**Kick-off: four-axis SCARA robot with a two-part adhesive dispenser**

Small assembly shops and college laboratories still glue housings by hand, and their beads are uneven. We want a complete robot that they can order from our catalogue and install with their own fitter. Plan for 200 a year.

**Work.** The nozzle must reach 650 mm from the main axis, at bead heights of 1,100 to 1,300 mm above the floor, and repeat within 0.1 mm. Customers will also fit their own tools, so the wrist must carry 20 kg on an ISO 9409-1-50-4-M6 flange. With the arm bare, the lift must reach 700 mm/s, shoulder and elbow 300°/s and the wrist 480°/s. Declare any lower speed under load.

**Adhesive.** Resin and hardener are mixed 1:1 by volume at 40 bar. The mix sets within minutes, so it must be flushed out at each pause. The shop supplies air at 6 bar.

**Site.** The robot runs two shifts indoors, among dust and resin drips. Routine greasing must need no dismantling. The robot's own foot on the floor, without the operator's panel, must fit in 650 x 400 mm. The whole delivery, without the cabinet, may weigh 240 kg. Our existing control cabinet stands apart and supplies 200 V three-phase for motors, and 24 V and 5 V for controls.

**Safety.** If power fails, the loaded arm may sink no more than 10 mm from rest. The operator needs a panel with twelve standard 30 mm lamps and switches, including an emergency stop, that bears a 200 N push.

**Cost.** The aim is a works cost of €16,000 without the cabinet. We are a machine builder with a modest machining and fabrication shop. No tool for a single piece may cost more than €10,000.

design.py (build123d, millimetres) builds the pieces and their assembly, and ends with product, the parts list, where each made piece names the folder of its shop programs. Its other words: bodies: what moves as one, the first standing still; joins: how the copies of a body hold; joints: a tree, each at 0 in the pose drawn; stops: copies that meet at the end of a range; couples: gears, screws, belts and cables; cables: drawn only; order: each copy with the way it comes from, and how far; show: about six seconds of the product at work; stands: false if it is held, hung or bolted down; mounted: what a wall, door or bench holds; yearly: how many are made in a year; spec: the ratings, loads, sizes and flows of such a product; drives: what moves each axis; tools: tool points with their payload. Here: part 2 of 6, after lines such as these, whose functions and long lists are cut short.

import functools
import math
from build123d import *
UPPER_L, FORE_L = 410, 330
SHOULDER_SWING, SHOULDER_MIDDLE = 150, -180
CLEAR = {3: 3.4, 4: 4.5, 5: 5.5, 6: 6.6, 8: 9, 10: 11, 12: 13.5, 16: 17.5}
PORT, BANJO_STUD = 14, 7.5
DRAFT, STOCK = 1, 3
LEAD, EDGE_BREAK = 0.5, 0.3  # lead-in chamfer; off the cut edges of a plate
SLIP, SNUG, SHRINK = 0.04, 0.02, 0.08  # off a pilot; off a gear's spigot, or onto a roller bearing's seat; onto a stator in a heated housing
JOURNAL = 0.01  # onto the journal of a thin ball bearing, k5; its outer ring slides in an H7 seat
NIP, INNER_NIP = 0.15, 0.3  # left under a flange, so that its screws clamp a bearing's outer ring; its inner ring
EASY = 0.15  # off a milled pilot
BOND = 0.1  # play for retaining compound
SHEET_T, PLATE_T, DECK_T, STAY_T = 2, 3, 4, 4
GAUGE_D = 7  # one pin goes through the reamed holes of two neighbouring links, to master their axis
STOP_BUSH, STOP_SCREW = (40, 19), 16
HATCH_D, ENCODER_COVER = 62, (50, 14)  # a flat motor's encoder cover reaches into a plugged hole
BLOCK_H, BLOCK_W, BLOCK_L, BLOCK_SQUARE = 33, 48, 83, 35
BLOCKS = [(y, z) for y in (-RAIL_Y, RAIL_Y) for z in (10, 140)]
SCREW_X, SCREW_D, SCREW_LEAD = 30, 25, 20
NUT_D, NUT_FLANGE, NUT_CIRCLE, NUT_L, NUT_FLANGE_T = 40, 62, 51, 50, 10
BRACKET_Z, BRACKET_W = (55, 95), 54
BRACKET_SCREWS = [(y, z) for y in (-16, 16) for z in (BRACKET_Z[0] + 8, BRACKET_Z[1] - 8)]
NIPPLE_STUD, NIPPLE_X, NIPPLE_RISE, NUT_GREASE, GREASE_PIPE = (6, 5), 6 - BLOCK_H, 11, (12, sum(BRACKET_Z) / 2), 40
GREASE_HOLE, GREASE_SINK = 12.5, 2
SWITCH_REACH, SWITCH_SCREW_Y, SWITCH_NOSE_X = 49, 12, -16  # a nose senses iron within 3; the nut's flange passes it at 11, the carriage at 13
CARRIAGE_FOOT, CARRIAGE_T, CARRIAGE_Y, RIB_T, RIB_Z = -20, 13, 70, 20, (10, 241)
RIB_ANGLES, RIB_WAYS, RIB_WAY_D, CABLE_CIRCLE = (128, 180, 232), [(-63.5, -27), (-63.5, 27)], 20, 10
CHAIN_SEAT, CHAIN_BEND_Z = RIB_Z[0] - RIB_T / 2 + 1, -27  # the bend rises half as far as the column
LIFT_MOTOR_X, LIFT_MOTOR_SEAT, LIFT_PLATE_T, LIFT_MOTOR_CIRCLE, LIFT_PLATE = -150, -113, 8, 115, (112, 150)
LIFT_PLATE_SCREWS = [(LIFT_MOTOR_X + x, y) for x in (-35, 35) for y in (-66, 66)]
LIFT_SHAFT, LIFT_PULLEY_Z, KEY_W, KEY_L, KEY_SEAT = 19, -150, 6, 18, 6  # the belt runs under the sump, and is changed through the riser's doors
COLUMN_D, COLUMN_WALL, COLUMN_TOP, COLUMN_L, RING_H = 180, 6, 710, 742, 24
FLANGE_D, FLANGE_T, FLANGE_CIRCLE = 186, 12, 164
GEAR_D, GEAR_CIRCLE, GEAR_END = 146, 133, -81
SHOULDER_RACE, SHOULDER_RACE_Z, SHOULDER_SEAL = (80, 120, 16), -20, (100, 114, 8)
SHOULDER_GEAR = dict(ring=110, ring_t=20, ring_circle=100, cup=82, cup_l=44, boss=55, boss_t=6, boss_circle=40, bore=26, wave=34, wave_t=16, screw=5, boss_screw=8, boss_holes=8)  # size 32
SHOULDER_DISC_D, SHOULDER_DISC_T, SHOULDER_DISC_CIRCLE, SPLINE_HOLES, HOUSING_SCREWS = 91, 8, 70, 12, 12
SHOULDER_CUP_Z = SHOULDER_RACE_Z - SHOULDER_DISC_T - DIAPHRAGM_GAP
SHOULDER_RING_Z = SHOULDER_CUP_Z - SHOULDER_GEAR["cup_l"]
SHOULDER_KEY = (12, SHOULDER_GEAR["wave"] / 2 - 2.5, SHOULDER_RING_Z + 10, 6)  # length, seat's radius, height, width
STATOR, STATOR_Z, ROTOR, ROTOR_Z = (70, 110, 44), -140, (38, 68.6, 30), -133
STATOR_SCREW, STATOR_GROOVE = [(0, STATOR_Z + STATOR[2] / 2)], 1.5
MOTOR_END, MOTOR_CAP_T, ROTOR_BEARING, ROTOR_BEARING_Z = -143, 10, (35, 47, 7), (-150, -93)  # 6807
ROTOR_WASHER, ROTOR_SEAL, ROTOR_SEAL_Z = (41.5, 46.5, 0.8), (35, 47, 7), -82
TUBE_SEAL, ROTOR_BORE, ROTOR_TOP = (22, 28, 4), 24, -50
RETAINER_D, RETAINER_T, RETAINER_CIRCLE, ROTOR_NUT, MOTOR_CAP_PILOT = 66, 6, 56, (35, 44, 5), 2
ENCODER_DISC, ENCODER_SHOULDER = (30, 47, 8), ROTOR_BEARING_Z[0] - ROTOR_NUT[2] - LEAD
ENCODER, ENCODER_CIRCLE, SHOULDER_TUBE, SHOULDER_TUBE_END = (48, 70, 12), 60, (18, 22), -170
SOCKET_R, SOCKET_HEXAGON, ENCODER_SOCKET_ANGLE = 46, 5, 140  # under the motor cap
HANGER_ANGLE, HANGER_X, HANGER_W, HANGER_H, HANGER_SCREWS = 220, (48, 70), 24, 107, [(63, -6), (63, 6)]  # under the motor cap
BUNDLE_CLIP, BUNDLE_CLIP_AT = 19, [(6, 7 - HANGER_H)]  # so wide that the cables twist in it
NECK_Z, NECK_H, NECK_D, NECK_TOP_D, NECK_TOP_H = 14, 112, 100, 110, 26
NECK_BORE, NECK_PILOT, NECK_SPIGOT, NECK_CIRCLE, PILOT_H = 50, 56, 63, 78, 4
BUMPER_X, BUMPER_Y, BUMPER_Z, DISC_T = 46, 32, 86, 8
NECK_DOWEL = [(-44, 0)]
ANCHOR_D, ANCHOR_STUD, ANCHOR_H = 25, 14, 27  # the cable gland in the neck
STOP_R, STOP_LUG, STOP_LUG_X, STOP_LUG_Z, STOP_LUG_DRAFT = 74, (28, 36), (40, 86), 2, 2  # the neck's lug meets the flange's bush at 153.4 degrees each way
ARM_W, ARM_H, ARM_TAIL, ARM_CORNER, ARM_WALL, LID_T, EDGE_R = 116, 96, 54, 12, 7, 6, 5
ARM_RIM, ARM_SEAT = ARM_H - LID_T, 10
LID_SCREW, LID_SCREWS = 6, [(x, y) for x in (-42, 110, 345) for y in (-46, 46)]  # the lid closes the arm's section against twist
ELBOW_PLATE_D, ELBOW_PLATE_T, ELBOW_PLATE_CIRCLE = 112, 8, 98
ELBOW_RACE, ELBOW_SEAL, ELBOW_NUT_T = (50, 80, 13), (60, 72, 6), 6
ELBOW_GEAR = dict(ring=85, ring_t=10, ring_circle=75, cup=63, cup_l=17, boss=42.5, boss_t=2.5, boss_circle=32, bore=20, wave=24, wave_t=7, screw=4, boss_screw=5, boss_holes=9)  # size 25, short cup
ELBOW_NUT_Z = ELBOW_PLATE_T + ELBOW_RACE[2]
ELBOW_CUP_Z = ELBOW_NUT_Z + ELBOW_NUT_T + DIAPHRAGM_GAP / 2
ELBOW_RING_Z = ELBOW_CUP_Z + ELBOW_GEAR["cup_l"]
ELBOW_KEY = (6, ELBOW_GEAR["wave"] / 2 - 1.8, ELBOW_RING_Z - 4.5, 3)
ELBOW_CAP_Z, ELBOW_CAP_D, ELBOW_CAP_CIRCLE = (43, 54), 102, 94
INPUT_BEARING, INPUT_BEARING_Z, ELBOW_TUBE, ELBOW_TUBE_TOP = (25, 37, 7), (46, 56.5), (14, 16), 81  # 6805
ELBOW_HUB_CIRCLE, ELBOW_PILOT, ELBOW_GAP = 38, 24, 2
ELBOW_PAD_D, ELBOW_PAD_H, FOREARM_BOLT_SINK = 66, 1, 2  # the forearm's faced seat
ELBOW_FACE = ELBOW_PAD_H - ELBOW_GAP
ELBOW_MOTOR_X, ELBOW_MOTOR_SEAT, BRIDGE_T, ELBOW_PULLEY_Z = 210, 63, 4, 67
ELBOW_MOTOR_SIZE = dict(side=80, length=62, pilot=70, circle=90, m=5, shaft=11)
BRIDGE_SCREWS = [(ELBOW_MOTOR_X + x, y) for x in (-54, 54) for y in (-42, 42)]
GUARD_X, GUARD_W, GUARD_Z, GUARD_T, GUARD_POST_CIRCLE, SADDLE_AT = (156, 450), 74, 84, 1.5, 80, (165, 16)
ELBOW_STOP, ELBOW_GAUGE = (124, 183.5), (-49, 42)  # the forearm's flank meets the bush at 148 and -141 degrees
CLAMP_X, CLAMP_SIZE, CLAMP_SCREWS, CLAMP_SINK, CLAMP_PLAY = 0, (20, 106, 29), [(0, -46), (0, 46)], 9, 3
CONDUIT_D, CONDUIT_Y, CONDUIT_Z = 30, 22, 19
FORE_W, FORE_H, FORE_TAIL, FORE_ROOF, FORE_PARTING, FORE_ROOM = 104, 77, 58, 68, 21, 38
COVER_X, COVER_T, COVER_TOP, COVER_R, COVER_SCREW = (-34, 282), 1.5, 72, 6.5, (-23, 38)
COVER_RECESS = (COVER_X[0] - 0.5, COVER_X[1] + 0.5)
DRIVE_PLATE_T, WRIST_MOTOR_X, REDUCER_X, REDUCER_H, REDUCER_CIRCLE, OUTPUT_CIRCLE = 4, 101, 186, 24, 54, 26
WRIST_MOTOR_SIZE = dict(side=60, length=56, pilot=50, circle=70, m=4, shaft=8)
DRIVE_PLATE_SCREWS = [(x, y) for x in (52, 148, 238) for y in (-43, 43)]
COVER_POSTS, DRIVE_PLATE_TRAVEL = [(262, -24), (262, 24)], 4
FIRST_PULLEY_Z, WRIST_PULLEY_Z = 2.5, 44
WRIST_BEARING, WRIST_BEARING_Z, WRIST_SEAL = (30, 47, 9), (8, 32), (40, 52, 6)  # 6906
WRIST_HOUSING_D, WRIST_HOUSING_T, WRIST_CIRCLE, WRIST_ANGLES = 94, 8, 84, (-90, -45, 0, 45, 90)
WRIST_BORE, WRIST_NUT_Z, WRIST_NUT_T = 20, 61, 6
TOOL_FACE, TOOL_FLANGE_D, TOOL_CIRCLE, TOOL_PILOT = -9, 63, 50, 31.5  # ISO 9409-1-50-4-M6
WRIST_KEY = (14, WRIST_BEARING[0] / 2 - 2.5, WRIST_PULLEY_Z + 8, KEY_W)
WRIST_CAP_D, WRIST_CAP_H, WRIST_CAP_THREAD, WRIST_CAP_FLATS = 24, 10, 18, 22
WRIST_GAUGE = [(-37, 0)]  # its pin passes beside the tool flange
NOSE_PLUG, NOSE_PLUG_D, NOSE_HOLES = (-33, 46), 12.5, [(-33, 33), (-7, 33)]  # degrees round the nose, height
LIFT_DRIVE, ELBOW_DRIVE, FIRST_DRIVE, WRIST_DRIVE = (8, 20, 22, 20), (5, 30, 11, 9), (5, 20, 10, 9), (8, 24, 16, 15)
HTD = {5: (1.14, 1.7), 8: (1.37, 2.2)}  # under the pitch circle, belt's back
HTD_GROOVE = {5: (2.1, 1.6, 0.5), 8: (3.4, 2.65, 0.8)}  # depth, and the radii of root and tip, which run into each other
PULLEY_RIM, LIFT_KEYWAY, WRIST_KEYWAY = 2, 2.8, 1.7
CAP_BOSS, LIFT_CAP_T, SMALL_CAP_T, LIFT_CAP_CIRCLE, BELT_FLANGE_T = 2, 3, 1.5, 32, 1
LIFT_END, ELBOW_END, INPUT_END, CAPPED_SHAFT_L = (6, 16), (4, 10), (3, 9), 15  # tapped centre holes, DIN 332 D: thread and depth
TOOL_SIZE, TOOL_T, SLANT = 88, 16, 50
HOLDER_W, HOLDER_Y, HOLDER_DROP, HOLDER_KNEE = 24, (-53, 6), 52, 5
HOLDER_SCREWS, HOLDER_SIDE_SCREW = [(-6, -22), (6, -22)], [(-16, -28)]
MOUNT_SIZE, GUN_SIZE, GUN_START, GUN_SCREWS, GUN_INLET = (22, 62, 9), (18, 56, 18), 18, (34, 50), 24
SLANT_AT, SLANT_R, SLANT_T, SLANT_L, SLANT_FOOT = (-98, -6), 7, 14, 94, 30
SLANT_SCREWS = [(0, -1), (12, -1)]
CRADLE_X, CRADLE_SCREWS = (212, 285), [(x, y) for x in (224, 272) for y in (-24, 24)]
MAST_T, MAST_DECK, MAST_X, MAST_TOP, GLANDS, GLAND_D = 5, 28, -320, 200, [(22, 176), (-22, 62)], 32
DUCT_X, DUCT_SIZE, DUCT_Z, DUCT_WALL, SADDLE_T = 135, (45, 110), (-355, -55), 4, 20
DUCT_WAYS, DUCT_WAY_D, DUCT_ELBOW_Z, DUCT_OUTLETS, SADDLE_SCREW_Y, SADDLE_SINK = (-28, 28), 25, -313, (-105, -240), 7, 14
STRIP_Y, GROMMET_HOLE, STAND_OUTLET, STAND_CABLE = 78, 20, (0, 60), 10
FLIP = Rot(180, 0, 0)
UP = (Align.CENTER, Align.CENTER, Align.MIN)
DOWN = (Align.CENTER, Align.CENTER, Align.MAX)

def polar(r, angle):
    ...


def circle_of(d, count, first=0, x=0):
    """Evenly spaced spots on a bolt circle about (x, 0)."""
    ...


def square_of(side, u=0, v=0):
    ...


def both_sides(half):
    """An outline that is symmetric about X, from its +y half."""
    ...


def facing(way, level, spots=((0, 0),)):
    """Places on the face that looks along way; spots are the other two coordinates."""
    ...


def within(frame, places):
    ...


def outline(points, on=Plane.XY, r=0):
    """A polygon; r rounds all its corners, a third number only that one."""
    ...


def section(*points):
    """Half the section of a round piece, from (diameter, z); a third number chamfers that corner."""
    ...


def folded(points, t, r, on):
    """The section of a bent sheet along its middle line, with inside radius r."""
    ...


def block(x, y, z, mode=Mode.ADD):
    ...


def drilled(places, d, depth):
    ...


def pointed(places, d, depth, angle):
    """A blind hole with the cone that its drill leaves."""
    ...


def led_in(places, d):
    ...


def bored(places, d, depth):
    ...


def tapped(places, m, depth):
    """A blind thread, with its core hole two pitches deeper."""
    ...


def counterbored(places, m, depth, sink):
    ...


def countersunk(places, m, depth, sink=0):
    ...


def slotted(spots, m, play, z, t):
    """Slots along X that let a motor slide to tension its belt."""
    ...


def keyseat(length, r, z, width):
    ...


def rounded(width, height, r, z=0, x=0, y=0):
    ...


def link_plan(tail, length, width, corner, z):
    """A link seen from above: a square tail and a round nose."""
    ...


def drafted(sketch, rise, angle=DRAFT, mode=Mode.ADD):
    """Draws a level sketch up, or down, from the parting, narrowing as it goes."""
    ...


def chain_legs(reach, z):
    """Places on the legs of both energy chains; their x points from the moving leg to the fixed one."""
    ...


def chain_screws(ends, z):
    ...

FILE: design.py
def nut_screws():
    return [polar(NUT_CIRCLE / 2, a) for a in (45, 135, 225, 315)]


def make_nut_bracket():
    low, high = BRACKET_Z
    back = -BLOCK_H - SCREW_X
    with BuildPart() as bracket:
        extrude(outline(both_sides([(back, BRACKET_W / 2, 1), (28, BRACKET_W / 2, 10)]), Plane.XY.offset(low)), high - low, (0, 0, 1))
        bored(facing("-Z", low), NUT_D, high - low)
        drilled(facing("-Z", low, [(SWITCH_NOSE_X - SCREW_X, 0)]), 13.5, high - low)  # a switch's nose enters it on overtravel
        tapped(facing("-Z", low, nut_screws()), 6, 12)
        tapped(facing("-X", back, BRACKET_SCREWS), 8, 17)
        drilled(facing("-X", back, [NUT_GREASE]), NIPPLE_STUD[0], 8)
        drilled(facing("-X", back, [NUT_GREASE]), 5, -back)  # takes the grease to the groove in the nut's body
    return bracket.part


@functools.cache
def carriage_casting():
    """Drawn along -X from its face: a plate with two D-shaped ribs."""
    face, low, high = -BLOCK_H + STOCK, CARRIAGE_FOOT, RIB_Z[1]
    bore = COLUMN_D / 2 - COLUMN_WALL
    lying = lambda z: Plane((face, 0, z), (0, 1, 0), (-1, 0, 0))
    with BuildPart() as casting:
        extrude(lying((low + high) / 2) * rounded(2 * CARRIAGE_Y, high - low, 4), CARRIAGE_T + STOCK, taper=3)
        for z in RIB_Z:
            with BuildPart():
                extrude(lying(z) * rounded(2 * CARRIAGE_Y + 6, RIB_T + 2, 3), bore + face + STOCK, taper=1.5)
                Cylinder(bore + STOCK, 2 * (high + RIB_T), mode=Mode.INTERSECT)
    return casting.part


def block_screws():
    return [s for y, z in BLOCKS for s in square_of(BLOCK_SQUARE, y, z)]


def column_screws(r):
    return [Rot(0, 0, a) * at for a in RIB_ANGLES for at in facing("+X", r, [(0, z) for z in RIB_Z])]


def make_carriage():
    bore, back = COLUMN_D / 2 - COLUMN_WALL - 0.1, -BLOCK_H - CARRIAGE_T
    with BuildPart() as carriage:
        add(carriage_casting())
        block((-BLOCK_H, 0), (-100, 100), (-100, 400), Mode.SUBTRACT)
        Cylinder(bore, 700, mode=Mode.INTERSECT)
        counterbored(facing("-X", back, block_screws()), 6, CARRIAGE_T, 6)
        counterbored(facing("-X", back, BRACKET_SCREWS), 8, CARRIAGE_T, 1)
        drilled(facing("-X", back, [NUT_GREASE]), 9.5, CARRIAGE_T)
        for z in RIB_Z:
            drilled(facing("+Z", z + RIB_T, RIB_WAYS), RIB_WAY_D, 2 * RIB_T)
        block((-100, back - 1), (-100, 100), (CARRIAGE_FOOT, CHAIN_SEAT), Mode.SUBTRACT)
        tapped(chain_screws([at * FLIP for at in chain_legs(0, CHAIN_SEAT)], 0), 4, 9)
        tapped(column_screws(bore), 8, 13)
    return carriage.part


def motor_screws(circle, x=0):
    return circle_of(circle, 4, 45, x)


def make_lift_motor_plate():
    with BuildPart() as plate:
        extrude(rounded(*LIFT_PLATE, 8), -LIFT_PLATE_T)
        drilled(facing("+Z", 0), 95.3, LIFT_PLATE_T)
        drilled(facing("+Z", 0, motor_screws(LIFT_MOTOR_CIRCLE)), 8, LIFT_PLATE_T)
        slotted([(x - LIFT_MOTOR_X, y) for x, y in LIFT_PLATE_SCREWS], 6, 6, -LIFT_PLATE_T, LIFT_PLATE_T)
    return plate.part


# ================================================================ pulleys
def pulley_d(drive):
    pitch, teeth = drive[:2]
    return round(pitch * teeth / math.pi - HTD[pitch][0], 2)


def rim_d(drive):
    return round(pulley_d(drive) + 5)


def toothed(drive, bore):
    """A pulley on z = 0, with its own rim below the teeth."""
    pitch, teeth, width, _ = drive
    r, (deep, root, tip), top = pulley_d(drive) / 2, HTD_GROOVE[pitch], PULLEY_RIM + width
    Cylinder(rim_d(drive) / 2, PULLEY_RIM, align=UP)
    with BuildSketch(Plane.XY.offset(PULLEY_RIM)) as wheel:
        Circle(r)
        with PolarLocations(r - deep + root, teeth, 180 / teeth):
            Circle(root, mode=Mode.SUBTRACT)
        fillet(wheel.vertices().filter_by(lambda v: abs(v.Y) > 0.01), tip)
    extrude(wheel.sketch, width, (0, 0, 1))
    bored(facing("+Z", top) + facing("-Z", 0), bore, top)


def pulley_cap(drive, bore, t):
    """A flange on z = 0, whose boss enters the pulley's bore and is drawn onto the shaft's end."""
    revolve(section((0, 0), (rim_d(drive), 0), (rim_d(drive), t, 0.3), (bore - SLIP, t), (bore - SLIP, t + CAP_BOSS, 0.3), (0, t + CAP_BOSS)), Axis.Z)


def set_screw_seat(drive, r):
    return facing("+X", r, [(0, PULLEY_RIM + drive[2] / 2)])


def keyway(width, to):
    block((0, to), (-width / 2, width / 2), (-10, 40), Mode.SUBTRACT)


def clamped_pulley(drive, bore, key=0):
    r = pulley_d(drive) / 2
    with BuildPart() as pulley:
        toothed(drive, bore)
        if key:
            keyway(key, bore / 2 + LIFT_KEYWAY)
        drilled(set_screw_seat(drive, r), 4, r)
    return pulley.part


def lift_cap_screws():
    return circle_of(LIFT_CAP_CIRCLE, 3, 60)


def make_lift_pulley():
    with BuildPart() as pulley:
        add(clamped_pulley(LIFT_DRIVE, LIFT_SHAFT, KEY_W))
        tapped(facing("+Z", PULLEY_RIM + LIFT_DRIVE[2], lift_cap_screws()), 4, 9)
    return pulley.part


def make_lift_pulley_cap():
    with BuildPart() as cap:
        pulley_cap(LIFT_DRIVE, LIFT_SHAFT, LIFT_CAP_T)
        drilled(facing("-Z", 0), CLEAR[LIFT_END[0]], LIFT_CAP_T + CAP_BOSS)
        drilled(facing("-Z", 0, lift_cap_screws()), CLEAR[4], LIFT_CAP_T)
    return cap.part


def small_cap(drive, bore, m):
    with BuildPart() as cap:
        pulley_cap(drive, bore, SMALL_CAP_T)
        countersunk(facing("-Z", 0), m, SMALL_CAP_T + CAP_BOSS)
    return cap.part


def make_elbow_pulley_cap():
    return small_cap(ELBOW_DRIVE, ELBOW_MOTOR_SIZE["shaft"], ELBOW_END[0])


def make_input_pulley_cap():
    return small_cap(FIRST_DRIVE, WRIST_MOTOR_SIZE["shaft"], INPUT_END[0])


def make_belt_flange():
    """It is clamped between the wrist's reducer and its pulley, and carries the belt."""
    with BuildPart() as flange:
        Cylinder(rim_d(WRIST_DRIVE) / 2, BELT_FLANGE_T, align=UP)
        drilled(facing("-Z", 0), 12.3, BELT_FLANGE_T)
        drilled(facing("-Z", 0, circle_of(OUTPUT_CIRCLE, 6)), CLEAR[4], BELT_FLANGE_T)
    return flange.part


def make_elbow_pulley():
    return clamped_pulley(ELBOW_DRIVE, INPUT_BEARING[0])


def make_elbow_motor_pulley():
    return clamped_pulley(ELBOW_DRIVE, ELBOW_MOTOR_SIZE["shaft"])


def make_small_pulley():
    return clamped_pulley(FIRST_DRIVE, 8)


def make_reducer_pulley():
    top = PULLEY_RIM + WRIST_DRIVE[2]
    with BuildPart() as pulley:
        toothed(WRIST_DRIVE, 12)
        counterbored(facing("-Z", 0, circle_of(OUTPUT_CIRCLE, 6)), 4, top, 6)
    return pulley.part


def make_wrist_pulley():
    with BuildPart() as pulley:
        toothed(WRIST_DRIVE, WRIST_BEARING[0])
        seat = facing("+Z", WRIST_NUT_Z - WRIST_PULLEY_Z)
        drilled([seat[0] * FLIP], 47, PULLEY_RIM)  # for the locknut
        led_in(seat, WRIST_BEARING[0])
        keyway(KEY_W, WRIST_BEARING[0] / 2 + WRIST_KEYWAY)
    return pulley.part


# ================================================================ column and duct
def saddle_screws(x):
    return facing("+X", x, [(s * SADDLE_SCREW_Y, z) for s in (-1, 1) for z in (DUCT_Z[0] + SADDLE_T / 2, DUCT_Z[1] - SADDLE_T / 2)])


def block_ports():
    """Each guide block's grease port lies in the end that faces the other block on its rail."""
    middle = sum(z for _, z in BLOCKS) / len(BLOCKS)
    return [(y, z, 1 if z < middle else -1) for y, z in BLOCKS]


def grease_holes():
    """One in front of each nipple; at the top of the stroke they all stand above the pedestal."""
    r = (COLUMN_D - COLUMN_WALL) / 2
    spots = [(math.copysign(math.acos(NIPPLE_X / r), y), z + way * (BLOCK_L / 2 + NIPPLE_RISE)) for y, z, way in block_ports()]
    spots.append((math.pi - math.asin(NUT_GREASE[0] / r), NUT_GREASE[1]))
    return [Rot(0, 0, round(math.degrees(angle))) * facing("+X", COLUMN_D / 2, [(0, z - COLUMN_TOP)])[0] for angle, z in spots]


def make_column_tube():
    with BuildPart() as tube:
        revolve(section((COLUMN_D - 2 * COLUMN_WALL, -COLUMN_L), (COLUMN_D, -COLUMN_L), (COLUMN_D, -RING_H), (COLUMN_D - 2 * COLUMN_WALL, -RING_H)), Axis.Z)
        countersunk(within(Pos(0, 0, -COLUMN_TOP), column_screws(COLUMN_D / 2)), 8, COLUMN_WALL + 1, LEAD)
        drilled(saddle_screws(COLUMN_D / 2), 6, COLUMN_WALL + 2)
        with Locations(*grease_holes()):
            CounterSinkHole(GREASE_HOLE / 2, GREASE_HOLE / 2 + GREASE_SINK, COLUMN_WALL + 1, 90)
    return tube.part


def column_ring_blank(stock):
    bore, spigot = GEAR_D - 2 * stock, COLUMN_D - 2 * COLUMN_WALL - 0.5
    with BuildPart() as blank:
        revolve(section((bore, stock, LEAD), (COLUMN_D, stock), (COLUMN_D, -RING_H), (spigot, -RING_H), (spigot, -RING_H - 6, 1), (GEAR_D + 4, -RING_H - 6), (GEAR_D + 4, -RING_H - 2), (bore, -RING_H - 2)), Axis.Z)
    return blank.part


def make_column_ring():
    with BuildPart() as ring:
        add(column_ring_blank(0))
        tapped(facing("+Z", 0, circle_of(FLANGE_CIRCLE, 8, 22.5)), 8, 14)
    return ring.part


def make_duct():
    low, high = DUCT_Z[0] + SADDLE_T, DUCT_Z[1] - SADDLE_T
    deep, wide = DUCT_SIZE
    with BuildPart() as duct:
        block((-deep / 2, deep / 2), (-wide / 2, wide / 2), (low, high))
        block((DUCT_WALL - deep / 2, deep / 2 - DUCT_WALL), (DUCT_WALL - wide / 2, wide / 2 - DUCT_WALL), (low, high), Mode.SUBTRACT)
        drilled(facing("-Y", -wide / 2, [(0, DUCT_ELBOW_Z)]), PORT + 0.5, DUCT_WALL)
        drilled(facing("+Y", wide / 2, [(0, z) for z in DUCT_OUTLETS]), GLAND_D + 0.5, DUCT_WALL)
    return duct.part


def make_duct_saddle():
    deep, wide = DUCT_SIZE
    outer = DUCT_X + deep / 2
    with BuildPart() as saddle:
        extrude(outline(both_sides([(80, 30), (DUCT_X - deep / 2, wide / 2, 2), (outer, wide / 2, 2)])), SADDLE_T, (0, 0, 1))
        Cylinder(COLUMN_D / 2, 4 * SADDLE_T, mode=Mode.SUBTRACT)
        extrude(rounded(deep - 2 * DUCT_WALL - 0.3, wide - 2 * DUCT_WALL - 0.3, 3, SADDLE_T, DUCT_X), 6)
        drilled(facing("-Z", 0, [(DUCT_X, y) for y in DUCT_WAYS]), DUCT_WAY_D, SADDLE_T + 6)
        counterbored(facing("+X", outer, [(s * SADDLE_SCREW_Y, SADDLE_T / 2) for s in (-1, 1)]), 6, outer - 80, SADDLE_SINK)
    return saddle.part


# ================================================================ shoulder drive
def housing_screws():
    return circle_of(GEAR_CIRCLE, HOUSING_SCREWS, 180 / HOUSING_SCREWS)


def make_column_flange():
    _, race, width = SHOULDER_RACE
    _, seal, deep = SHOULDER_SEAL
    low, pilot = SHOULDER_RACE_Z + width, race - SLIP
    with BuildPart() as flange:
        revolve(section((seal, FLANGE_T, LEAD), (FLANGE_D, FLANGE_T, 1.5), (FLANGE_D, 0, LEAD), (pilot, 0), (pilot, low, LEAD), (109, low), (109, FLANGE_T - deep), (seal, FLANGE_T - deep)), Axis.Z)
        counterbored(facing("+Z", FLANGE_T, circle_of(FLANGE_CIRCLE, 8, 22.5)), 8, FLANGE_T, 6)
        counterbored(facing("+Z", FLANGE_T, housing_screws()), 6, FLANGE_T, 6)
        drilled(facing("+Z", FLANGE_T, [polar(STOP_R, SHOULDER_MIDDLE)]), STOP_SCREW, FLANGE_T)
        drilled(facing("+Z", FLANGE_T, [polar(STOP_R, SHOULDER_MIDDLE + 180)]), GAUGE_D, FLANGE_T)
    return flange.part


def make_gear_housing():
    gear, race, outside = SHOULDER_GEAR, SHOULDER_RACE[1], GEAR_D - EASY
    web = SHOULDER_RING_Z + gear["ring_t"]
    with BuildPart() as housing:
        revolve(section((race, -NIP, LEAD), (outside, -NIP, LEAD), (outside, GEAR_END, 1), (gear["ring"], GEAR_END, LEAD), (gear["ring"], web), (88, web), (88, SHOULDER_CUP_Z), (110, SHOULDER_CUP_Z), (110, SHOULDER_RACE_Z), (race, SHOULDER_RACE_Z)), Axis.Z)
        tapped(facing("+Z", -NIP, housing_screws()), 6, 14)
        tapped(facing("-Z", GEAR_END, circle_of(GEAR_CIRCLE, 6)), 6, 14)
        tapped(facing("-Z", web, circle_of(gear["ring_circle"], SPLINE_HOLES)), 5, 12)
    return housing.part


def make_motor_housing():
    """Its top is the floor of the gear's grease room, which a lip seal closes round the rotor's shaft."""
    seat, roof, land = ROTOR_BEARING[1], ROTOR_BEARING_Z[1], ROTOR_BEARING_Z[1] + ROTOR_BEARING[2] + ROTOR_WASHER[2]
    pilot, outside, iron = SHOULDER_GEAR["ring"] - SLIP, GEAR_D - 1, STATOR_Z + STATOR[2]
    seal, top, floor = ROTOR_SEAL[1], ROTOR_SEAL_Z + ROTOR_SEAL[2], GEAR_END + 1.5
    with BuildPart() as housing:
        revolve(section((43, ROTOR_SEAL_Z), (seal, ROTOR_SEAL_Z), (seal, top, LEAD), (56, top, LEAD), (56, floor), (pilot, floor, LEAD), (pilot, GEAR_END), (outside, GEAR_END, LEAD), (outside, MOTOR_END, LEAD),
                        (STATOR[1], MOTOR_END, 1), (STATOR[1], iron), (104, iron), (104, roof), (seat, roof, LEAD), (seat, land), (43, land)), Axis.Z)
        drilled(facing("-Z", MOTOR_END, circle_of(GEAR_CIRCLE, 6)), CLEAR[6], GEAR_END - MOTOR_END)
        drilled(facing("+Y", outside / 2, STATOR_SCREW), 6, (outside - STATOR[1]) / 2 + 1)
    return housing.part


def retainer_screws():
    return circle_of(RETAINER_CIRCLE, 6, 30)


def make_motor_cap():
    low, top, pilot, outside, seat, bore = MOTOR_END - MOTOR_CAP_T, MOTOR_END + MOTOR_CAP_PILOT, STATOR[1] - SLIP, GEAR_D - 1, ROTOR_BEARING[1], ROTOR_NUT[1] + 1
    with BuildPart() as cap:
        revolve(section((bore, low), (outside, low, LEAD), (outside, MOTOR_END, LEAD), (pilot, MOTOR_END), (pilot, top, LEAD), (seat, top, LEAD), (seat, ROTOR_BEARING_Z[0]), (bore, ROTOR_BEARING_Z[0])), Axis.Z)
        drilled(facing("-Z", low, circle_of(GEAR_CIRCLE, 6)), CLEAR[6], MOTOR_CAP_T)
        drilled(facing("-Z", low, [(-SOCKET_R, 0)]), PORT, top - low)
        drilled(within(Rot(0, 0, HANGER_ANGLE), facing("-Z", low, HANGER_SCREWS)), 4, MOTOR_CAP_T)
        tapped(facing("-Z", low, circle_of(ENCODER_CIRCLE, 3)), 3, 7)
        tapped(facing("+Z", top, retainer_screws()), 3, 7.5)
    return cap.part


def hanger_clip():
    return facing("-X", HANGER_X[0], BUNDLE_CLIP_AT)


def make_cable_hanger():
    """Its clip leads the arm's cables past the upper overtravel switch."""
    leg, foot = HANGER_X[0] + PLATE_T / 2, -PLATE_T / 2
    with BuildPart() as hanger:
        extrude(folded([(HANGER_X[1], foot), (leg, foot), (leg, -HANGER_H)], PLATE_T, PLATE_T, Plane.XZ), HANGER_W / 2, both=True)
        drilled(facing("+Z", 0, HANGER_SCREWS), CLEAR[4], PLATE_T)
        drilled(hanger_clip(), 4, PLATE_T)
    return hanger.part


def make_bearing_retainer():
    """It clamps the lower bearing's outer ring in the cap, and a locknut its inner ring: this bearing takes the gear's thrust both ways, and the upper one floats."""
    spigot, under = ROTOR_BEARING[1] - SLIP, MOTOR_CAP_PILOT + NIP
    with BuildPart() as retainer:
        revolve(section((43, 0), (spigot, 0, 0.3), (spigot, under), (RETAINER_D, under), (RETAINER_D, RETAINER_T, LEAD), (43, RETAINER_T, LEAD)), Axis.Z)
        countersunk(facing("+Z", RETAINER_T, retainer_screws()), 3, RETAINER_T)
    return retainer.part


def make_rotor_shaft(stock=0):
    """The seal's track is hardened, and ground with the upper journal; until then they carry so much stock on each side."""
    gear, (lower, upper) = SHOULDER_GEAR, ROTOR_BEARING_Z
    journal, seat, wave, bore = ROTOR_BEARING[0] + JOURNAL, ROTOR[0] - SLIP, gear["wave"] - SLIP, ROTOR_BORE
    low, collar, step, track = MOTOR_END - MOTOR_CAP_T - 11, ROTOR_Z + ROTOR[2], SHOULDER_RING_Z + 2, journal + 2 * stock
    shoulder, (_, seal, deep), disc, thread = lower + ROTOR_BEARING[2], TUBE_SEAL, ENCODER_DISC[0] - SLIP, ROTOR_NUT[0] - SLIP
    with BuildPart() as shaft:
        revolve(section((bore, low, LEAD), (disc, low, LEAD), (disc, ENCODER_SHOULDER), (thread, ENCODER_SHOULDER, 0.7), (thread, lower + 1), (journal, lower + 1),
                        (journal, shoulder), (seat, shoulder, LEAD), (seat, collar), (42, collar), (42, upper - 2), (38, upper - 2), (38, upper), (track, upper), (track, step), (wave, step),
                        (wave, ROTOR_TOP, LEAD), (seal, ROTOR_TOP, LEAD), (seal, ROTOR_TOP - deep), (bore, ROTOR_TOP - deep)), Axis.Z)
        keyseat(*SHOULDER_KEY)
    return shaft.part


def neck_bolts():
    return circle_of(NECK_CIRCLE, 8, 22.5)


def boss_screws(gear):
    return circle_of(gear["boss_circle"], gear["boss_holes"])


def disc_screws():
    return circle_of(SHOULDER_DISC_CIRCLE, 12)


def make_shoulder_hub():
    """The flexspline lies only on the hub's boss, and a spigot centres it."""
    gear, seat, top, bore = SHOULDER_GEAR, SHOULDER_RACE[0] + SNUG, SHOULDER_RACE_Z + SHOULDER_RACE[2], SHOULDER_TUBE[1] + BOND
    pilot, land, spigot = NECK_PILOT - SLIP, SHOULDER_SEAL[0], gear["bore"] - SNUG
    end, low = SHOULDER_RACE_Z + INNER_NIP, SHOULDER_CUP_Z - gear["boss_t"] + 1
    with BuildPart() as hub:
        revolve(section((bore, low), (spigot, low, LEAD), (spigot, SHOULDER_CUP_Z), (gear["boss"], SHOULDER_CUP_Z, LEAD), (gear["boss"], end), (seat, end, LEAD), (seat, top), (SHOULDER_DISC_D, top), (SHOULDER_DISC_D, top + 2),
                        (land, top + 2, LEAD), (land, NECK_Z, 1), (pilot, NECK_Z), (pilot, NECK_Z + PILOT_H, LEAD), (bore, NECK_Z + PILOT_H, LEAD)), Axis.Z)
        tapped(facing("+Z", NECK_Z, neck_bolts()), 8, 11)
        tapped(facing("-Z", end, disc_screws()), 5, 11)
        tapped(facing("-Z", SHOULDER_CUP_Z, boss_screws(gear)), gear["boss_screw"], 16)
    return hub.part


def make_shoulder_clamp_disc():
    """Its screws draw it onto the bearing's inner ring; it touches neither the hub's end nor the flexspline."""
    bore, t = SHOULDER_GEAR["boss"] + 0.2, SHOULDER_DISC_T
    with BuildPart() as disc:
        revolve(section((bore, 0), (SHOULDER_DISC_D, 0, LEAD), (SHOULDER_DISC_D, t, LEAD), (bore, t, LEAD)), Axis.Z)
        countersunk(facing("-Z", 0, disc_screws()), 5, t)
    return disc.part


def cable_tube(sizes, low, high):
    """Drawn tube that is bonded into a hub."""
    with BuildPart() as tube:
        with BuildSketch(Plane.XY.offset(low)):
            Circle(sizes[1] / 2)
            Circle(sizes[0] / 2, mode=Mode.SUBTRACT)
        extrude(amount=high - low)
    return tube.part


def make_shoulder_cable_tube():
    return cable_tube(SHOULDER_TUBE, SHOULDER_TUBE_END, NECK_Z + PILOT_H)


# ================================================================ neck and upper arm
def bumper_spots():
    return [(-BUMPER_Y, BUMPER_Z), (BUMPER_Y, BUMPER_Z)]


@functools.cache
def neck_casting():
    """Drawn both ways along X from its middle plane."""
    step, low, top = NECK_H - NECK_TOP_H, -STOCK - 1, NECK_H + PILOT_H + STOCK + 1
    lean = NECK_TOP_D * math.tan(math.radians(DRAFT + 0.2))
    with BuildPart() as casting:
        revolve(section((NECK_BORE, low), (NECK_D, low), (NECK_D, step - 5), (NECK_TOP_D, step), (NECK_TOP_D, top), (NECK_BORE, top)), Axis.Z)
        ends = [(0, low), (NECK_TOP_D, low + lean), (NECK_TOP_D, top - lean), (0, top), (-NECK_TOP_D, top - lean), (-NECK_TOP_D, low + lean)]
        extrude(outline(ends, Plane.XZ), NECK_TOP_D, both=True, mode=Mode.INTERSECT)
        with Locations(*facing("+X", BUMPER_X + 2, bumper_spots())):
            Cone(14, 12, 29, align=DOWN)
        root = Plane((-STOP_LUG_X[0], 0, STOP_LUG_Z + STOP_LUG[1] / 2), (0, 1, 0), (-1, 0, 0))
        extrude(root * rounded(*STOP_LUG, 2), STOP_LUG_X[1] - STOP_LUG_X[0], taper=STOP_LUG_DRAFT)
    return casting.part


def make_neck():
    with BuildPart() as neck:
        add(neck_casting())
        block((-80, 80), (-80, 80), (-10, 0), Mode.SUBTRACT)
        block((-80, 80), (-80, 80), (NECK_H, NECK_H + 20), Mode.SUBTRACT)
        revolve(section((NECK_BORE, NECK_H), (NECK_SPIGOT - EASY, NECK_H), (NECK_SPIGOT - EASY, NECK_H + PILOT_H, LEAD), (NECK_BORE, NECK_H + PILOT_H)), Axis.Z)
        bored(facing("-Z", 0), NECK_PILOT, PILOT_H + 1)
        bored(facing("+Z", NECK_H + PILOT_H), NECK_PILOT, DISC_T)
        drilled(facing("+Z", NECK_H, neck_bolts()), CLEAR[8], NECK_H)
        drilled(facing("+X", BUMPER_X + 12, bumper_spots()), 25, 12)
        tapped(facing("+X", BUMPER_X, bumper_spots()), 6, 8)
        drilled(facing("+Z", NECK_H, NECK_DOWEL), 6, 9)
        drilled(facing("-Z", 0, [(-STOP_R, 0)]), GAUGE_D, STOP_LUG_Z + STOP_LUG[1])
    return neck.part


def make_cable_disc():
    """It carries the gland that grips the arm's four cables."""
    with BuildPart() as disc:
        revolve(section((ANCHOR_D + 0.5, 0), (NECK_PILOT + 0.1, 0, 1), (NECK_PILOT + 0.1, DISC_T), (ANCHOR_D + 0.5, DISC_T, LEAD)), Axis.Z)
    return disc.part


def elbow_stop():
    x, y = polar(*ELBOW_STOP)
    return [(UPPER_L + x, y)]


@functools.cache
def upper_arm_casting():
    rim = ARM_RIM + STOCK
    with BuildPart() as casting:
        drafted(link_plan(ARM_TAIL, UPPER_L, ARM_W, ARM_CORNER, rim), 1 - rim)
        fillet(casting.edges().group_by(Axis.Z)[0], 3)
        with BuildPart(mode=Mode.SUBTRACT) as room:
            drafted(link_plan(ARM_TAIL - ARM_WALL, UPPER_L, ARM_W - 2 * ARM_WALL, ARM_CORNER - 4, rim), ARM_WALL - rim)
            fillet(room.edges().group_by(Axis.Z)[0], 3)
        with BuildPart():
            with Locations(*facing("+Z", ARM_WALL - 1, LID_SCREWS)):
                Cone(8.5, 6.5, rim - ARM_WALL + 1, align=UP)
            with Locations(*facing("+Z", ARM_WALL - 1, BRIDGE_SCREWS)):
                Cone(11, 9.5, ELBOW_MOTOR_SEAT + 2 - ARM_WALL + 1, align=UP)
            with Locations((0, 0, ARM_WALL - 1)):
                Cone(51.5, 51, ARM_SEAT + 1 - ARM_WALL + 1, align=UP)
            with Locations((UPPER_L, 0, ARM_WALL - 1)):
                Cone(54.5, 53, ELBOW_CAP_Z[0] + STOCK - ARM_WALL + 1, align=UP)
            drafted(rounded(70, ARM_W - 2 * ARM_WALL, 8, ARM_WALL - 1, UPPER_L - 35), ELBOW_PLATE_T, 5)  # carries the floor over the elbow plate's recess
            with Locations(*facing("+Z", ARM_WALL - 1, elbow_stop())):
                Cone(16, 14.5, 18, align=UP)
        with Locations((UPPER_L, 0, 0)):
            Cone(33, 35, ELBOW_CAP_Z[0] + STOCK, align=UP, mode=Mode.SUBTRACT)
        with Locations((0, 0, -2)):
            Cone(48.5, 49, 3, align=UP)
            Cone(22, 23, ARM_SEAT + 3, align=UP, mode=Mode.SUBTRACT)
    return casting.part


def bridge_seats():
    return [rounded(36, 26, 6, ELBOW_MOTOR_SEAT, x, math.copysign(ARM_W / 2 - ARM_WALL - 14, y)) for x, y in BRIDGE_SCREWS]

def make_upper_arm():
    nose, (_, race, width), gear = [(UPPER_L, 0)], ELBOW_RACE, ELBOW_GEAR
    with BuildPart() as arm:
        add(upper_arm_casting())
        block((-100, 500), (-100, 100), (ARM_RIM, ARM_H), Mode.SUBTRACT)
        block((-100, 100), (-100, 100), (-STOCK, 0), Mode.SUBTRACT)
        drilled(facing("-Z", 0, nose), ELBOW_PLATE_D + 8, ELBOW_PLATE_T + NIP)
        bored(facing("-Z", ELBOW_PLATE_T + NIP, nose), race, width - NIP)
        drilled(facing("+Z", ARM_RIM, nose), 74, ARM_RIM)
        drilled(facing("+Z", ARM_RIM, nose), ELBOW_CAP_D + 2, ARM_RIM - ELBOW_CAP_Z[0])
        bored(facing("+Z", ELBOW_CAP_Z[0], nose), gear["ring"], 13)
        bored(facing("-Z", 0), NECK_SPIGOT, PILOT_H + 0.5)  # its floor shuts the cable disc in
        counterbored(facing("+Z", ARM_SEAT + 1, neck_bolts()), 8, ARM_SEAT + 1, 1)
        for seat in bridge_seats():
            extrude(seat, 2, mode=Mode.SUBTRACT)
        tapped(facing("+Z", ELBOW_MOTOR_SEAT, BRIDGE_SCREWS), 5, 12)
        tapped(facing("+Z", ARM_RIM, LID_SCREWS), LID_SCREW, 16)
        tapped(facing("+Z", ELBOW_CAP_Z[0], circle_of(ELBOW_CAP_CIRCLE, 8, 22.5, UPPER_L)), 4, 10)
        tapped(facing("-Z", ELBOW_PLATE_T + NIP, circle_of(ELBOW_PLATE_CIRCLE, 8, 0, UPPER_L)), 5, 10)
        drilled(facing("-Z", 0, NECK_DOWEL), 6, ARM_SEAT - 1)
        drilled(facing("-Z", 0, elbow_stop()), STOP_SCREW, 30)
        drilled(facing("-Z", 0, [(UPPER_L + ELBOW_GAUGE[0], ELBOW_GAUGE[1])]), GAUGE_D, 20)
        drilled(facing("-Z", 0, [(ELBOW_MOTOR_X, 0)]), HATCH_D, ARM_WALL)
    return arm.part


def make_arm_lid():
    with BuildPart() as lid:
        extrude(link_plan(ARM_TAIL, UPPER_L, ARM_W, ARM_CORNER, 0), LID_T, (0, 0, 1))
        fillet(lid.edges().group_by(Axis.Z)[-1], EDGE_R)
        extrude(rounded(UPPER_L - 30, 72, 30, 0, UPPER_L / 2 + 55), LID_T / 2, mode=Mode.SUBTRACT)  # room for the cables
        countersunk(facing("+Z", LID_T, LID_SCREWS), LID_SCREW, LID_T)
        drilled(facing("+Z", LID_T, [(CLAMP_X + x, y) for x, y in CLAMP_SCREWS]), 5, LID_T)
    return lid.part


def make_conduit_clamp():
    deep, wide, high = CLAMP_SIZE
    with BuildPart() as clamp:
        Box(deep, wide, high, align=UP)
        drilled(facing("+X", deep / 2, [(s * CONDUIT_Y, CONDUIT_Z) for s in (-1, 1)]), CONDUIT_D + CLAMP_PLAY, deep)  # the conduits snap in, and slide through as the elbow folds
        counterbored(facing("+Z", high, CLAMP_SCREWS), 5, high, CLAMP_SINK)
    return clamp.part


# ================================================================ elbow drive
def make_elbow_plate():
    _, seal, deep = ELBOW_SEAL
    t = ELBOW_PLATE_T
    with BuildPart() as plate:
        revolve(section((seal, 0, LEAD), (ELBOW_PLATE_D, 0, LEAD), (ELBOW_PLATE_D, t, LEAD), (69, t), (69, deep), (seal, deep)), Axis.Z)
        countersunk(facing("-Z", 0, circle_of(ELBOW_PLATE_CIRCLE, 8)), 5, t)
    return plate.part


def forearm_bolts():
    """They stand between the flexspline's screws."""
    return circle_of(ELBOW_HUB_CIRCLE, ELBOW_GEAR["boss_holes"], 180 / ELBOW_GEAR["boss_holes"])


def make_elbow_hub():
    """A locknut clamps the bearing's inner ring. The flexspline lies only on the hub's boss, and a spigot centres it."""
    gear, seat, thread = ELBOW_GEAR, ELBOW_RACE[0] + SNUG, ELBOW_RACE[0] - SLIP
    low, bore, pilot, land = ELBOW_FACE, ELBOW_TUBE[1] + BOND, ELBOW_PILOT - SLIP, ELBOW_SEAL[0]
    end, spigot, top = ELBOW_NUT_Z + ELBOW_NUT_T, gear["bore"] - SNUG, ELBOW_CUP_Z + gear["boss_t"]
    with BuildPart() as hub:
        revolve(section((bore, low - PILOT_H, LEAD), (pilot, low - PILOT_H, LEAD), (pilot, low), (land, low, 1), (land, ELBOW_PLATE_T - 1), (57, ELBOW_PLATE_T - 1), (57, ELBOW_PLATE_T), (seat, ELBOW_PLATE_T), (seat, ELBOW_NUT_Z - 2),
                        (thread, ELBOW_NUT_Z - 2), (thread, end, 1), (gear["boss"], end), (gear["boss"], ELBOW_CUP_Z), (spigot, ELBOW_CUP_Z), (spigot, top, 0.3), (bore, top)), Axis.Z)
        tapped(facing("-Z", low, forearm_bolts()), 6, 12)
        tapped(facing("+Z", ELBOW_CUP_Z, boss_screws(gear)), gear["boss_screw"], 12)
    return hub.part


def guard_posts(x=0):
    return [(x + u, v) for u, v in (polar(GUARD_POST_CIRCLE / 2, a) for a in (-45, 45))]


def saddle_posts(x=0):
    return [(SADDLE_AT[0] - x, s * SADDLE_AT[1]) for s in (-1, 1)]


def make_elbow_cap():
    (low, high), (lower, upper), width, ring = ELBOW_CAP_Z, INPUT_BEARING_Z, INPUT_BEARING[2], ELBOW_GEAR["ring"]
    top, seat = upper + width, INPUT_BEARING[1]
    with BuildPart() as cap:
        revolve(section((ring, low, LEAD), (ELBOW_CAP_D, low, LEAD), (ELBOW_CAP_D, high, LEAD), (48, high), (48, top, LEAD), (seat, top, LEAD), (seat, upper), (33, upper), (33, lower + width), (seat, lower + width), (seat, ELBOW_RING_Z, LEAD), (ring, ELBOW_RING_Z)), Axis.Z)
        drilled(facing("+Z", high, circle_of(ELBOW_CAP_CIRCLE, 8, 22.5)), CLEAR[4], high - low)
        drilled(facing("+Z", high, circle_of(ELBOW_GEAR["ring_circle"], SPLINE_HOLES)), 4, high - ELBOW_RING_Z)
        drilled(facing("+Z", high, guard_posts()), 4, high - ELBOW_RING_Z)
    return cap.part


def make_elbow_shaft():
    gear, journal, slip, collar = ELBOW_GEAR, INPUT_BEARING[0] + JOURNAL, INPUT_BEARING[0] - SLIP, INPUT_BEARING_Z[0]
    wave, step, top = gear["wave"] - SLIP, ELBOW_RING_Z - 1, ELBOW_PULLEY_Z + PULLEY_RIM + ELBOW_DRIVE[2]
    low = step - gear["wave_t"] - LEAD
    with BuildPart() as shaft:
        revolve(section((18, low), (wave, low, 0.3), (wave, step), (28, step), (28, collar), (journal, collar), (journal, ELBOW_PULLEY_Z), (slip, ELBOW_PULLEY_Z), (slip, top, LEAD), (18, top)), Axis.Z)
        block((INPUT_BEARING[0] / 2 - 1, journal), (-10, 10), (ELBOW_PULLEY_Z + 2, top), Mode.SUBTRACT)  # flat for the set screw
        keyseat(*ELBOW_KEY)
    return shaft.part


def spacer_ring(bore, outside, t):
    with BuildPart() as ring:
        revolve(section((bore + 0.1, 0), (outside, 0), (outside, t), (bore + 0.1, t)), Axis.Z)
    return ring.part


def make_elbow_spacer():
    """One lies between the bearings' inner rings, and one under the pulley."""
    return spacer_ring(INPUT_BEARING[0], 28.5, ELBOW_PULLEY_Z - INPUT_BEARING_Z[1] - INPUT_BEARING[2])


def make_elbow_cable_tube():
    return cable_tube(ELBOW_TUBE, ELBOW_FACE - PILOT_H, ELBOW_TUBE_TOP)


def make_motor_bridge():
    with BuildPart() as bridge:
        extrude(rounded(132, 97, 4), BRIDGE_T)
        drilled(facing("+Z", BRIDGE_T), ELBOW_MOTOR_SIZE["pilot"] + 0.3, BRIDGE_T)
        drilled(facing("+Z", BRIDGE_T, motor_screws(ELBOW_MOTOR_SIZE["circle"])), CLEAR[5], BRIDGE_T)
        drilled(facing("+Z", BRIDGE_T, saddle_posts(ELBOW_MOTOR_X)), 4, BRIDGE_T)
        slotted([(x - ELBOW_MOTOR_X, y) for x, y in BRIDGE_SCREWS], 5, 5, 0, BRIDGE_T)
    return bridge.part


def make_belt_guard():
    """It roofs the belt and both pulleys, and the wrist's cables lie on it."""
    x0, x1 = GUARD_X
    with BuildPart() as guard:
        extrude(rounded(x1 - x0, GUARD_W, 10, x=(x0 + x1) / 2), GUARD_T)
        drilled(facing("+Z", GUARD_T, [(UPPER_L, 0)]), GROMMET_HOLE, GUARD_T)
        drilled(facing("+Z", GUARD_T, guard_posts(UPPER_L)), CLEAR[4], GUARD_T)
        slotted(saddle_posts(), 4, 5, 0, GUARD_T)
    return guard.part


# ================================================================ forearm and wrist
def fore_body(width, z0, z1):
    """The forearm's outside, drawn up and down from the parting."""
    with BuildPart() as body:
        plan = link_plan(FORE_TAIL, FORE_L, width, 10, FORE_PARTING)
        drafted(plan, z1 - FORE_PARTING)
        drafted(plan, z0 - FORE_PARTING)
        fillet(body.edges().group_by(Axis.Z)[-1], EDGE_R)
        fillet(body.edges().group_by(Axis.Z)[0], COVER_R + COVER_T)
    return body.part


@functools.cache
def forearm_casting():
    x0, x1 = COVER_X[0] + STOCK, COVER_X[1] - STOCK
    low = FORE_PARTING - STOCK
    lean = (low + 1) * math.tan(math.radians(DRAFT + 0.5))
    with BuildPart() as casting:
        add(fore_body(FORE_W, 0, FORE_H))
        with Locations((0, 0, FORE_H)):  # the elbow's pad
            Cone(ELBOW_PAD_D / 2 + 1, ELBOW_PAD_D / 2 - 1, ELBOW_PAD_H + STOCK, align=UP)
        extrude(outline([(x0, -1), (x0 + lean, low), (x1 - lean, low), (x1, -1)], Plane.XZ), FORE_W, both=True, mode=Mode.SUBTRACT)
        with BuildPart(mode=Mode.SUBTRACT) as room:
            drafted(link_plan(-COVER_X[0] + 12, FORE_L, 2 * FORE_ROOM, 10, -1), FORE_ROOF + 1, 1.5)
            fillet(room.edges().group_by(Axis.Z)[-1], 3)
    return casting.part


def wrist_screws(x=0):
    return [(x + u, v) for u, v in (polar(WRIST_CIRCLE / 2, a) for a in WRIST_ANGLES)]


def cover_screws(y):
    return facing("+Y", y, [COVER_SCREW]) + facing("-Y", -y, [COVER_SCREW])


def on_nose(angle, z, r=FORE_W / 2):
    return Pos(FORE_L, 0, 0) * Rot(0, 0, angle) * facing("+X", r, [(0, z)])[0]


def make_forearm():
    nose, side, seat = [(FORE_L, 0)], FORE_W / 2 - COVER_T, FORE_H + ELBOW_PAD_H
    with BuildPart() as arm:
        add(forearm_casting())
        block(COVER_RECESS, (-FORE_W, FORE_W), (0, FORE_PARTING), Mode.SUBTRACT)
        for y in ((side, FORE_W), (-FORE_W, -side)):  # the cover lies flush between tail and nose
            block(COVER_RECESS, y, (0, FORE_H), Mode.SUBTRACT)
        bored(facing("-Z", 0, nose), WRIST_HOUSING_D, WRIST_HOUSING_T)
        tapped(facing("-Z", WRIST_HOUSING_T, wrist_screws(FORE_L)), 4, 12)
        tapped(facing("-Z", FORE_PARTING, DRIVE_PLATE_SCREWS), 5, 12)
        drilled(facing("-Z", seat), FORE_W, STOCK)
        bored(facing("+Z", seat), ELBOW_PILOT, seat - FORE_ROOF)
        drilled(facing("+Z", FORE_H, nose), WRIST_CAP_THREAD, FORE_H - FORE_ROOF)
        drilled(facing("+Z", FORE_H, [(WRIST_MOTOR_X, 0)]), HATCH_D, FORE_H - FORE_ROOF)
        drilled(facing("+Z", FORE_H, [ELBOW_GAUGE]), GAUGE_D, 12)
        drilled([on_nose(*NOSE_PLUG)], NOSE_PLUG_D, FORE_W / 2 - FORE_ROOM + 4)  # the wrist's belt is looked at through it
        pointed([on_nose(*s) for s in NOSE_HOLES], 2.5, 6, 118)
        counterbored(facing("-Z", FORE_ROOF, forearm_bolts()), 6, seat - FORE_ROOF, FOREARM_BOLT_SINK)
        drilled(facing("+Z", FORE_H, CRADLE_SCREWS), 6, FORE_H - FORE_ROOF)
        tapped(cover_screws(side), 4, 8)
    return arm.part


def make_forearm_cover():
    (x0, x1), y = COVER_X, (FORE_W - COVER_T) / 2
    path = [(-y, COVER_TOP), (-y, COVER_T / 2), (y, COVER_T / 2), (y, COVER_TOP)]
    with BuildPart() as cover:
        extrude(folded(path, COVER_T, COVER_R, Plane.YZ.offset(x0)), x1 - x0, (1, 0, 0))
        drilled(cover_screws(FORE_W / 2), CLEAR[4], COVER_T)
        slotted(COVER_POSTS, 4, DRIVE_PLATE_TRAVEL, 0, COVER_T)  # the posts slide with the drive plate
    return cover.part


def make_drive_plate():
    t = DRIVE_PLATE_T
    with BuildPart() as plate:
        extrude(rounded(232, 98, 4, -t, 156), t)
        drilled(facing("+Z", 0, [(WRIST_MOTOR_X, 0)]), WRIST_MOTOR_SIZE["pilot"] + 4, t)
        drilled(facing("+Z", 0, [(REDUCER_X, 0)]), 30.3, t)
        slotted(motor_screws(WRIST_MOTOR_SIZE["circle"], WRIST_MOTOR_X), 4, 3, -t, t)
        slotted(DRIVE_PLATE_SCREWS, 5, DRIVE_PLATE_TRAVEL, -t, t)
        countersunk(facing("-Z", -t, motor_screws(REDUCER_CIRCLE, REDUCER_X)), 4, t)
        drilled(facing("+Z", 0, COVER_POSTS), 4, t)
    return plate.part


def make_wrist_housing():
    (lower, upper), width, (_, seal, deep) = WRIST_BEARING_Z, WRIST_BEARING[2], WRIST_SEAL
    seat, flange = WRIST_BEARING[1], WRIST_HOUSING_D - SLIP
    with BuildPart() as housing:
        revolve(section((seal, 0, LEAD), (flange, 0, LEAD), (flange, WRIST_HOUSING_T, LEAD), (60, WRIST_HOUSING_T), (60, upper + width, LEAD), (seat, upper + width, LEAD), (seat, upper), (43, upper), (43, lower + width), (seat, lower + width), (seat, deep, LEAD), (seal, deep)), Axis.Z)
        countersunk(facing("-Z", 0, wrist_screws()), 4, WRIST_HOUSING_T)
        drilled(facing("-Z", 0, WRIST_GAUGE), GAUGE_D, WRIST_HOUSING_T)
    return housing.part


def tool_screws():
    return circle_of(TOOL_CIRCLE, 4, 45)


def tool_dowel():
    return [(TOOL_CIRCLE / 2, 0)]


def make_wrist_shaft():
    """Its bore is a way for a tool's hoses, which this tool leaves unused."""
    journal, land, lower, top = WRIST_BEARING[0] + JOURNAL, WRIST_SEAL[0], WRIST_BEARING_Z[0], WRIST_NUT_Z + WRIST_NUT_T
    slip = WRIST_BEARING[0] - SLIP
    with BuildPart() as shaft:
        revolve(section((TOOL_PILOT, TOOL_FACE, LEAD), (TOOL_FLANGE_D, TOOL_FACE, LEAD), (TOOL_FLANGE_D, -1), (land, -1), (land, lower - 1, LEAD), (35, lower - 1), (35, lower), (journal, lower), (journal, WRIST_PULLEY_Z), (slip, WRIST_PULLEY_Z), (slip, top, 1), (WRIST_BORE, top, LEAD), (WRIST_BORE, TOOL_FACE + 5), (TOOL_PILOT, TOOL_FACE + 5)), Axis.Z)
        drilled(facing("-Z", TOOL_FACE, tool_screws()), 6, -1 - TOOL_FACE)
        drilled(facing("-Z", TOOL_FACE, tool_dowel()), 6, -1 - TOOL_FACE)
        keyseat(*WRIST_KEY)
    return shaft.part


def make_wrist_spacer():
    return spacer_ring(WRIST_BEARING[0], 35, WRIST_PULLEY_Z - WRIST_BEARING_Z[1] - WRIST_BEARING[2])


def make_wrist_sleeve():
    """As long as the housing's land: the locknut's force goes through it, past the balls."""
    return spacer_ring(WRIST_BEARING[0], 35, WRIST_BEARING_Z[1] - WRIST_BEARING_Z[0] - WRIST_BEARING[2])


def make_wrist_cap():
    thread, deep = WRIST_CAP_THREAD, FORE_ROOF - FORE_H + 1
    with BuildPart() as cap:
        revolve(section((0, deep), (thread, deep, 1), (thread, -2.5), (16, -2.5), (16, 0), (WRIST_CAP_D, 0), (WRIST_CAP_D, WRIST_CAP_H, 1.5), (0, WRIST_CAP_H)), Axis.Z)
        for s in (-1, 1):  # for a spanner
            block((-WRIST_CAP_D, WRIST_CAP_D), sorted((s * WRIST_CAP_FLATS / 2, s * WRIST_CAP_D)), (2, WRIST_CAP_H), Mode.SUBTRACT)
    return cap.part


# ================================================================ tool
def tool_ledge():
    """The step on which the bracket's foot rests."""
    half = TOOL_SIZE / 2
    return outline([(0, SLANT_AT[0] + 12), (half - 16, SLANT_AT[0] + 12), (half - 16, -half), (0, -half)], r=5)


def make_tool_plate():
    half, (y, z) = TOOL_SIZE / 2, SLANT_AT
    tip, ledge = y - SLANT_R, y + 20
    with BuildPart() as plate:
        extrude(outline([(half, half), (-half, half), (-half, -half), (-SLANT_T, -half, 5), (-SLANT_T, tip, 0), (0, tip, 0), (0, ledge, 5), (SLANT_T, ledge, 0), (SLANT_T, -half, 5), (half, -half)], r=2), -TOOL_T)
        extrude(tool_ledge(), z - SLANT_R, mode=Mode.SUBTRACT)
        revolve(section((0, 0), (TOOL_PILOT - SLIP, 0), (TOOL_PILOT - SLIP, PILOT_H, LEAD), (0, PILOT_H)), Axis.Z)
        counterbored(facing("-Z", -TOOL_T, tool_screws()), 6, TOOL_T, 6)
        drilled(facing("+Z", 0, tool_dowel()), 6, 8)
        counterbored(facing("+Z", 0, HOLDER_SCREWS), 5, TOOL_T, 6)
        drilled(facing("+Z", 0, WRIST_GAUGE), GAUGE_D, TOOL_T)
        drilled(facing("-X", -SLANT_T, [(y + u, z + v) for u, v in SLANT_SCREWS]), CLEAR[5], SLANT_T)
    return plate.part


def make_gun_holder():
    y0, y1 = HOLDER_Y
    knee = y0 + (HOLDER_DROP - HOLDER_KNEE) / math.tan(math.radians(SLANT))
    slope = Pos(0, y0, -HOLDER_KNEE) * Rot(-SLANT, 0, 0)
    with BuildPart() as holder:
        extrude(outline([(y0, 0), (y0, -HOLDER_KNEE), (knee, -HOLDER_DROP), (y1 - 4, -HOLDER_DROP), (y1, 4 - HOLDER_DROP), (y1, 0)], Plane.YZ), HOLDER_W / 2, both=True)
        tapped(facing("+Z", 0, HOLDER_SCREWS), 5, 12)
        tapped(within(slope, facing("-Z", 0, [(0, y) for y in GUN_SCREWS])), 4, 9)
        tapped(facing("+X", HOLDER_W / 2, HOLDER_SIDE_SCREW), 4, 8)
    return holder.part


def make_gun_mount():
    wide, long, t = MOUNT_SIZE
    with BuildPart() as mount:
        extrude(outline([(GUN_START - 2, 0), (GUN_START - 2, -t), (long + 4, -t), (long + 19, 8), (long + 12, 13), (long + 1, 0, 5)], Plane.YZ), wide / 2, both=True)
        drilled(facing("-Z", -t, [(0, y) for y in GUN_SCREWS]), CLEAR[4], t)
    return mount.part
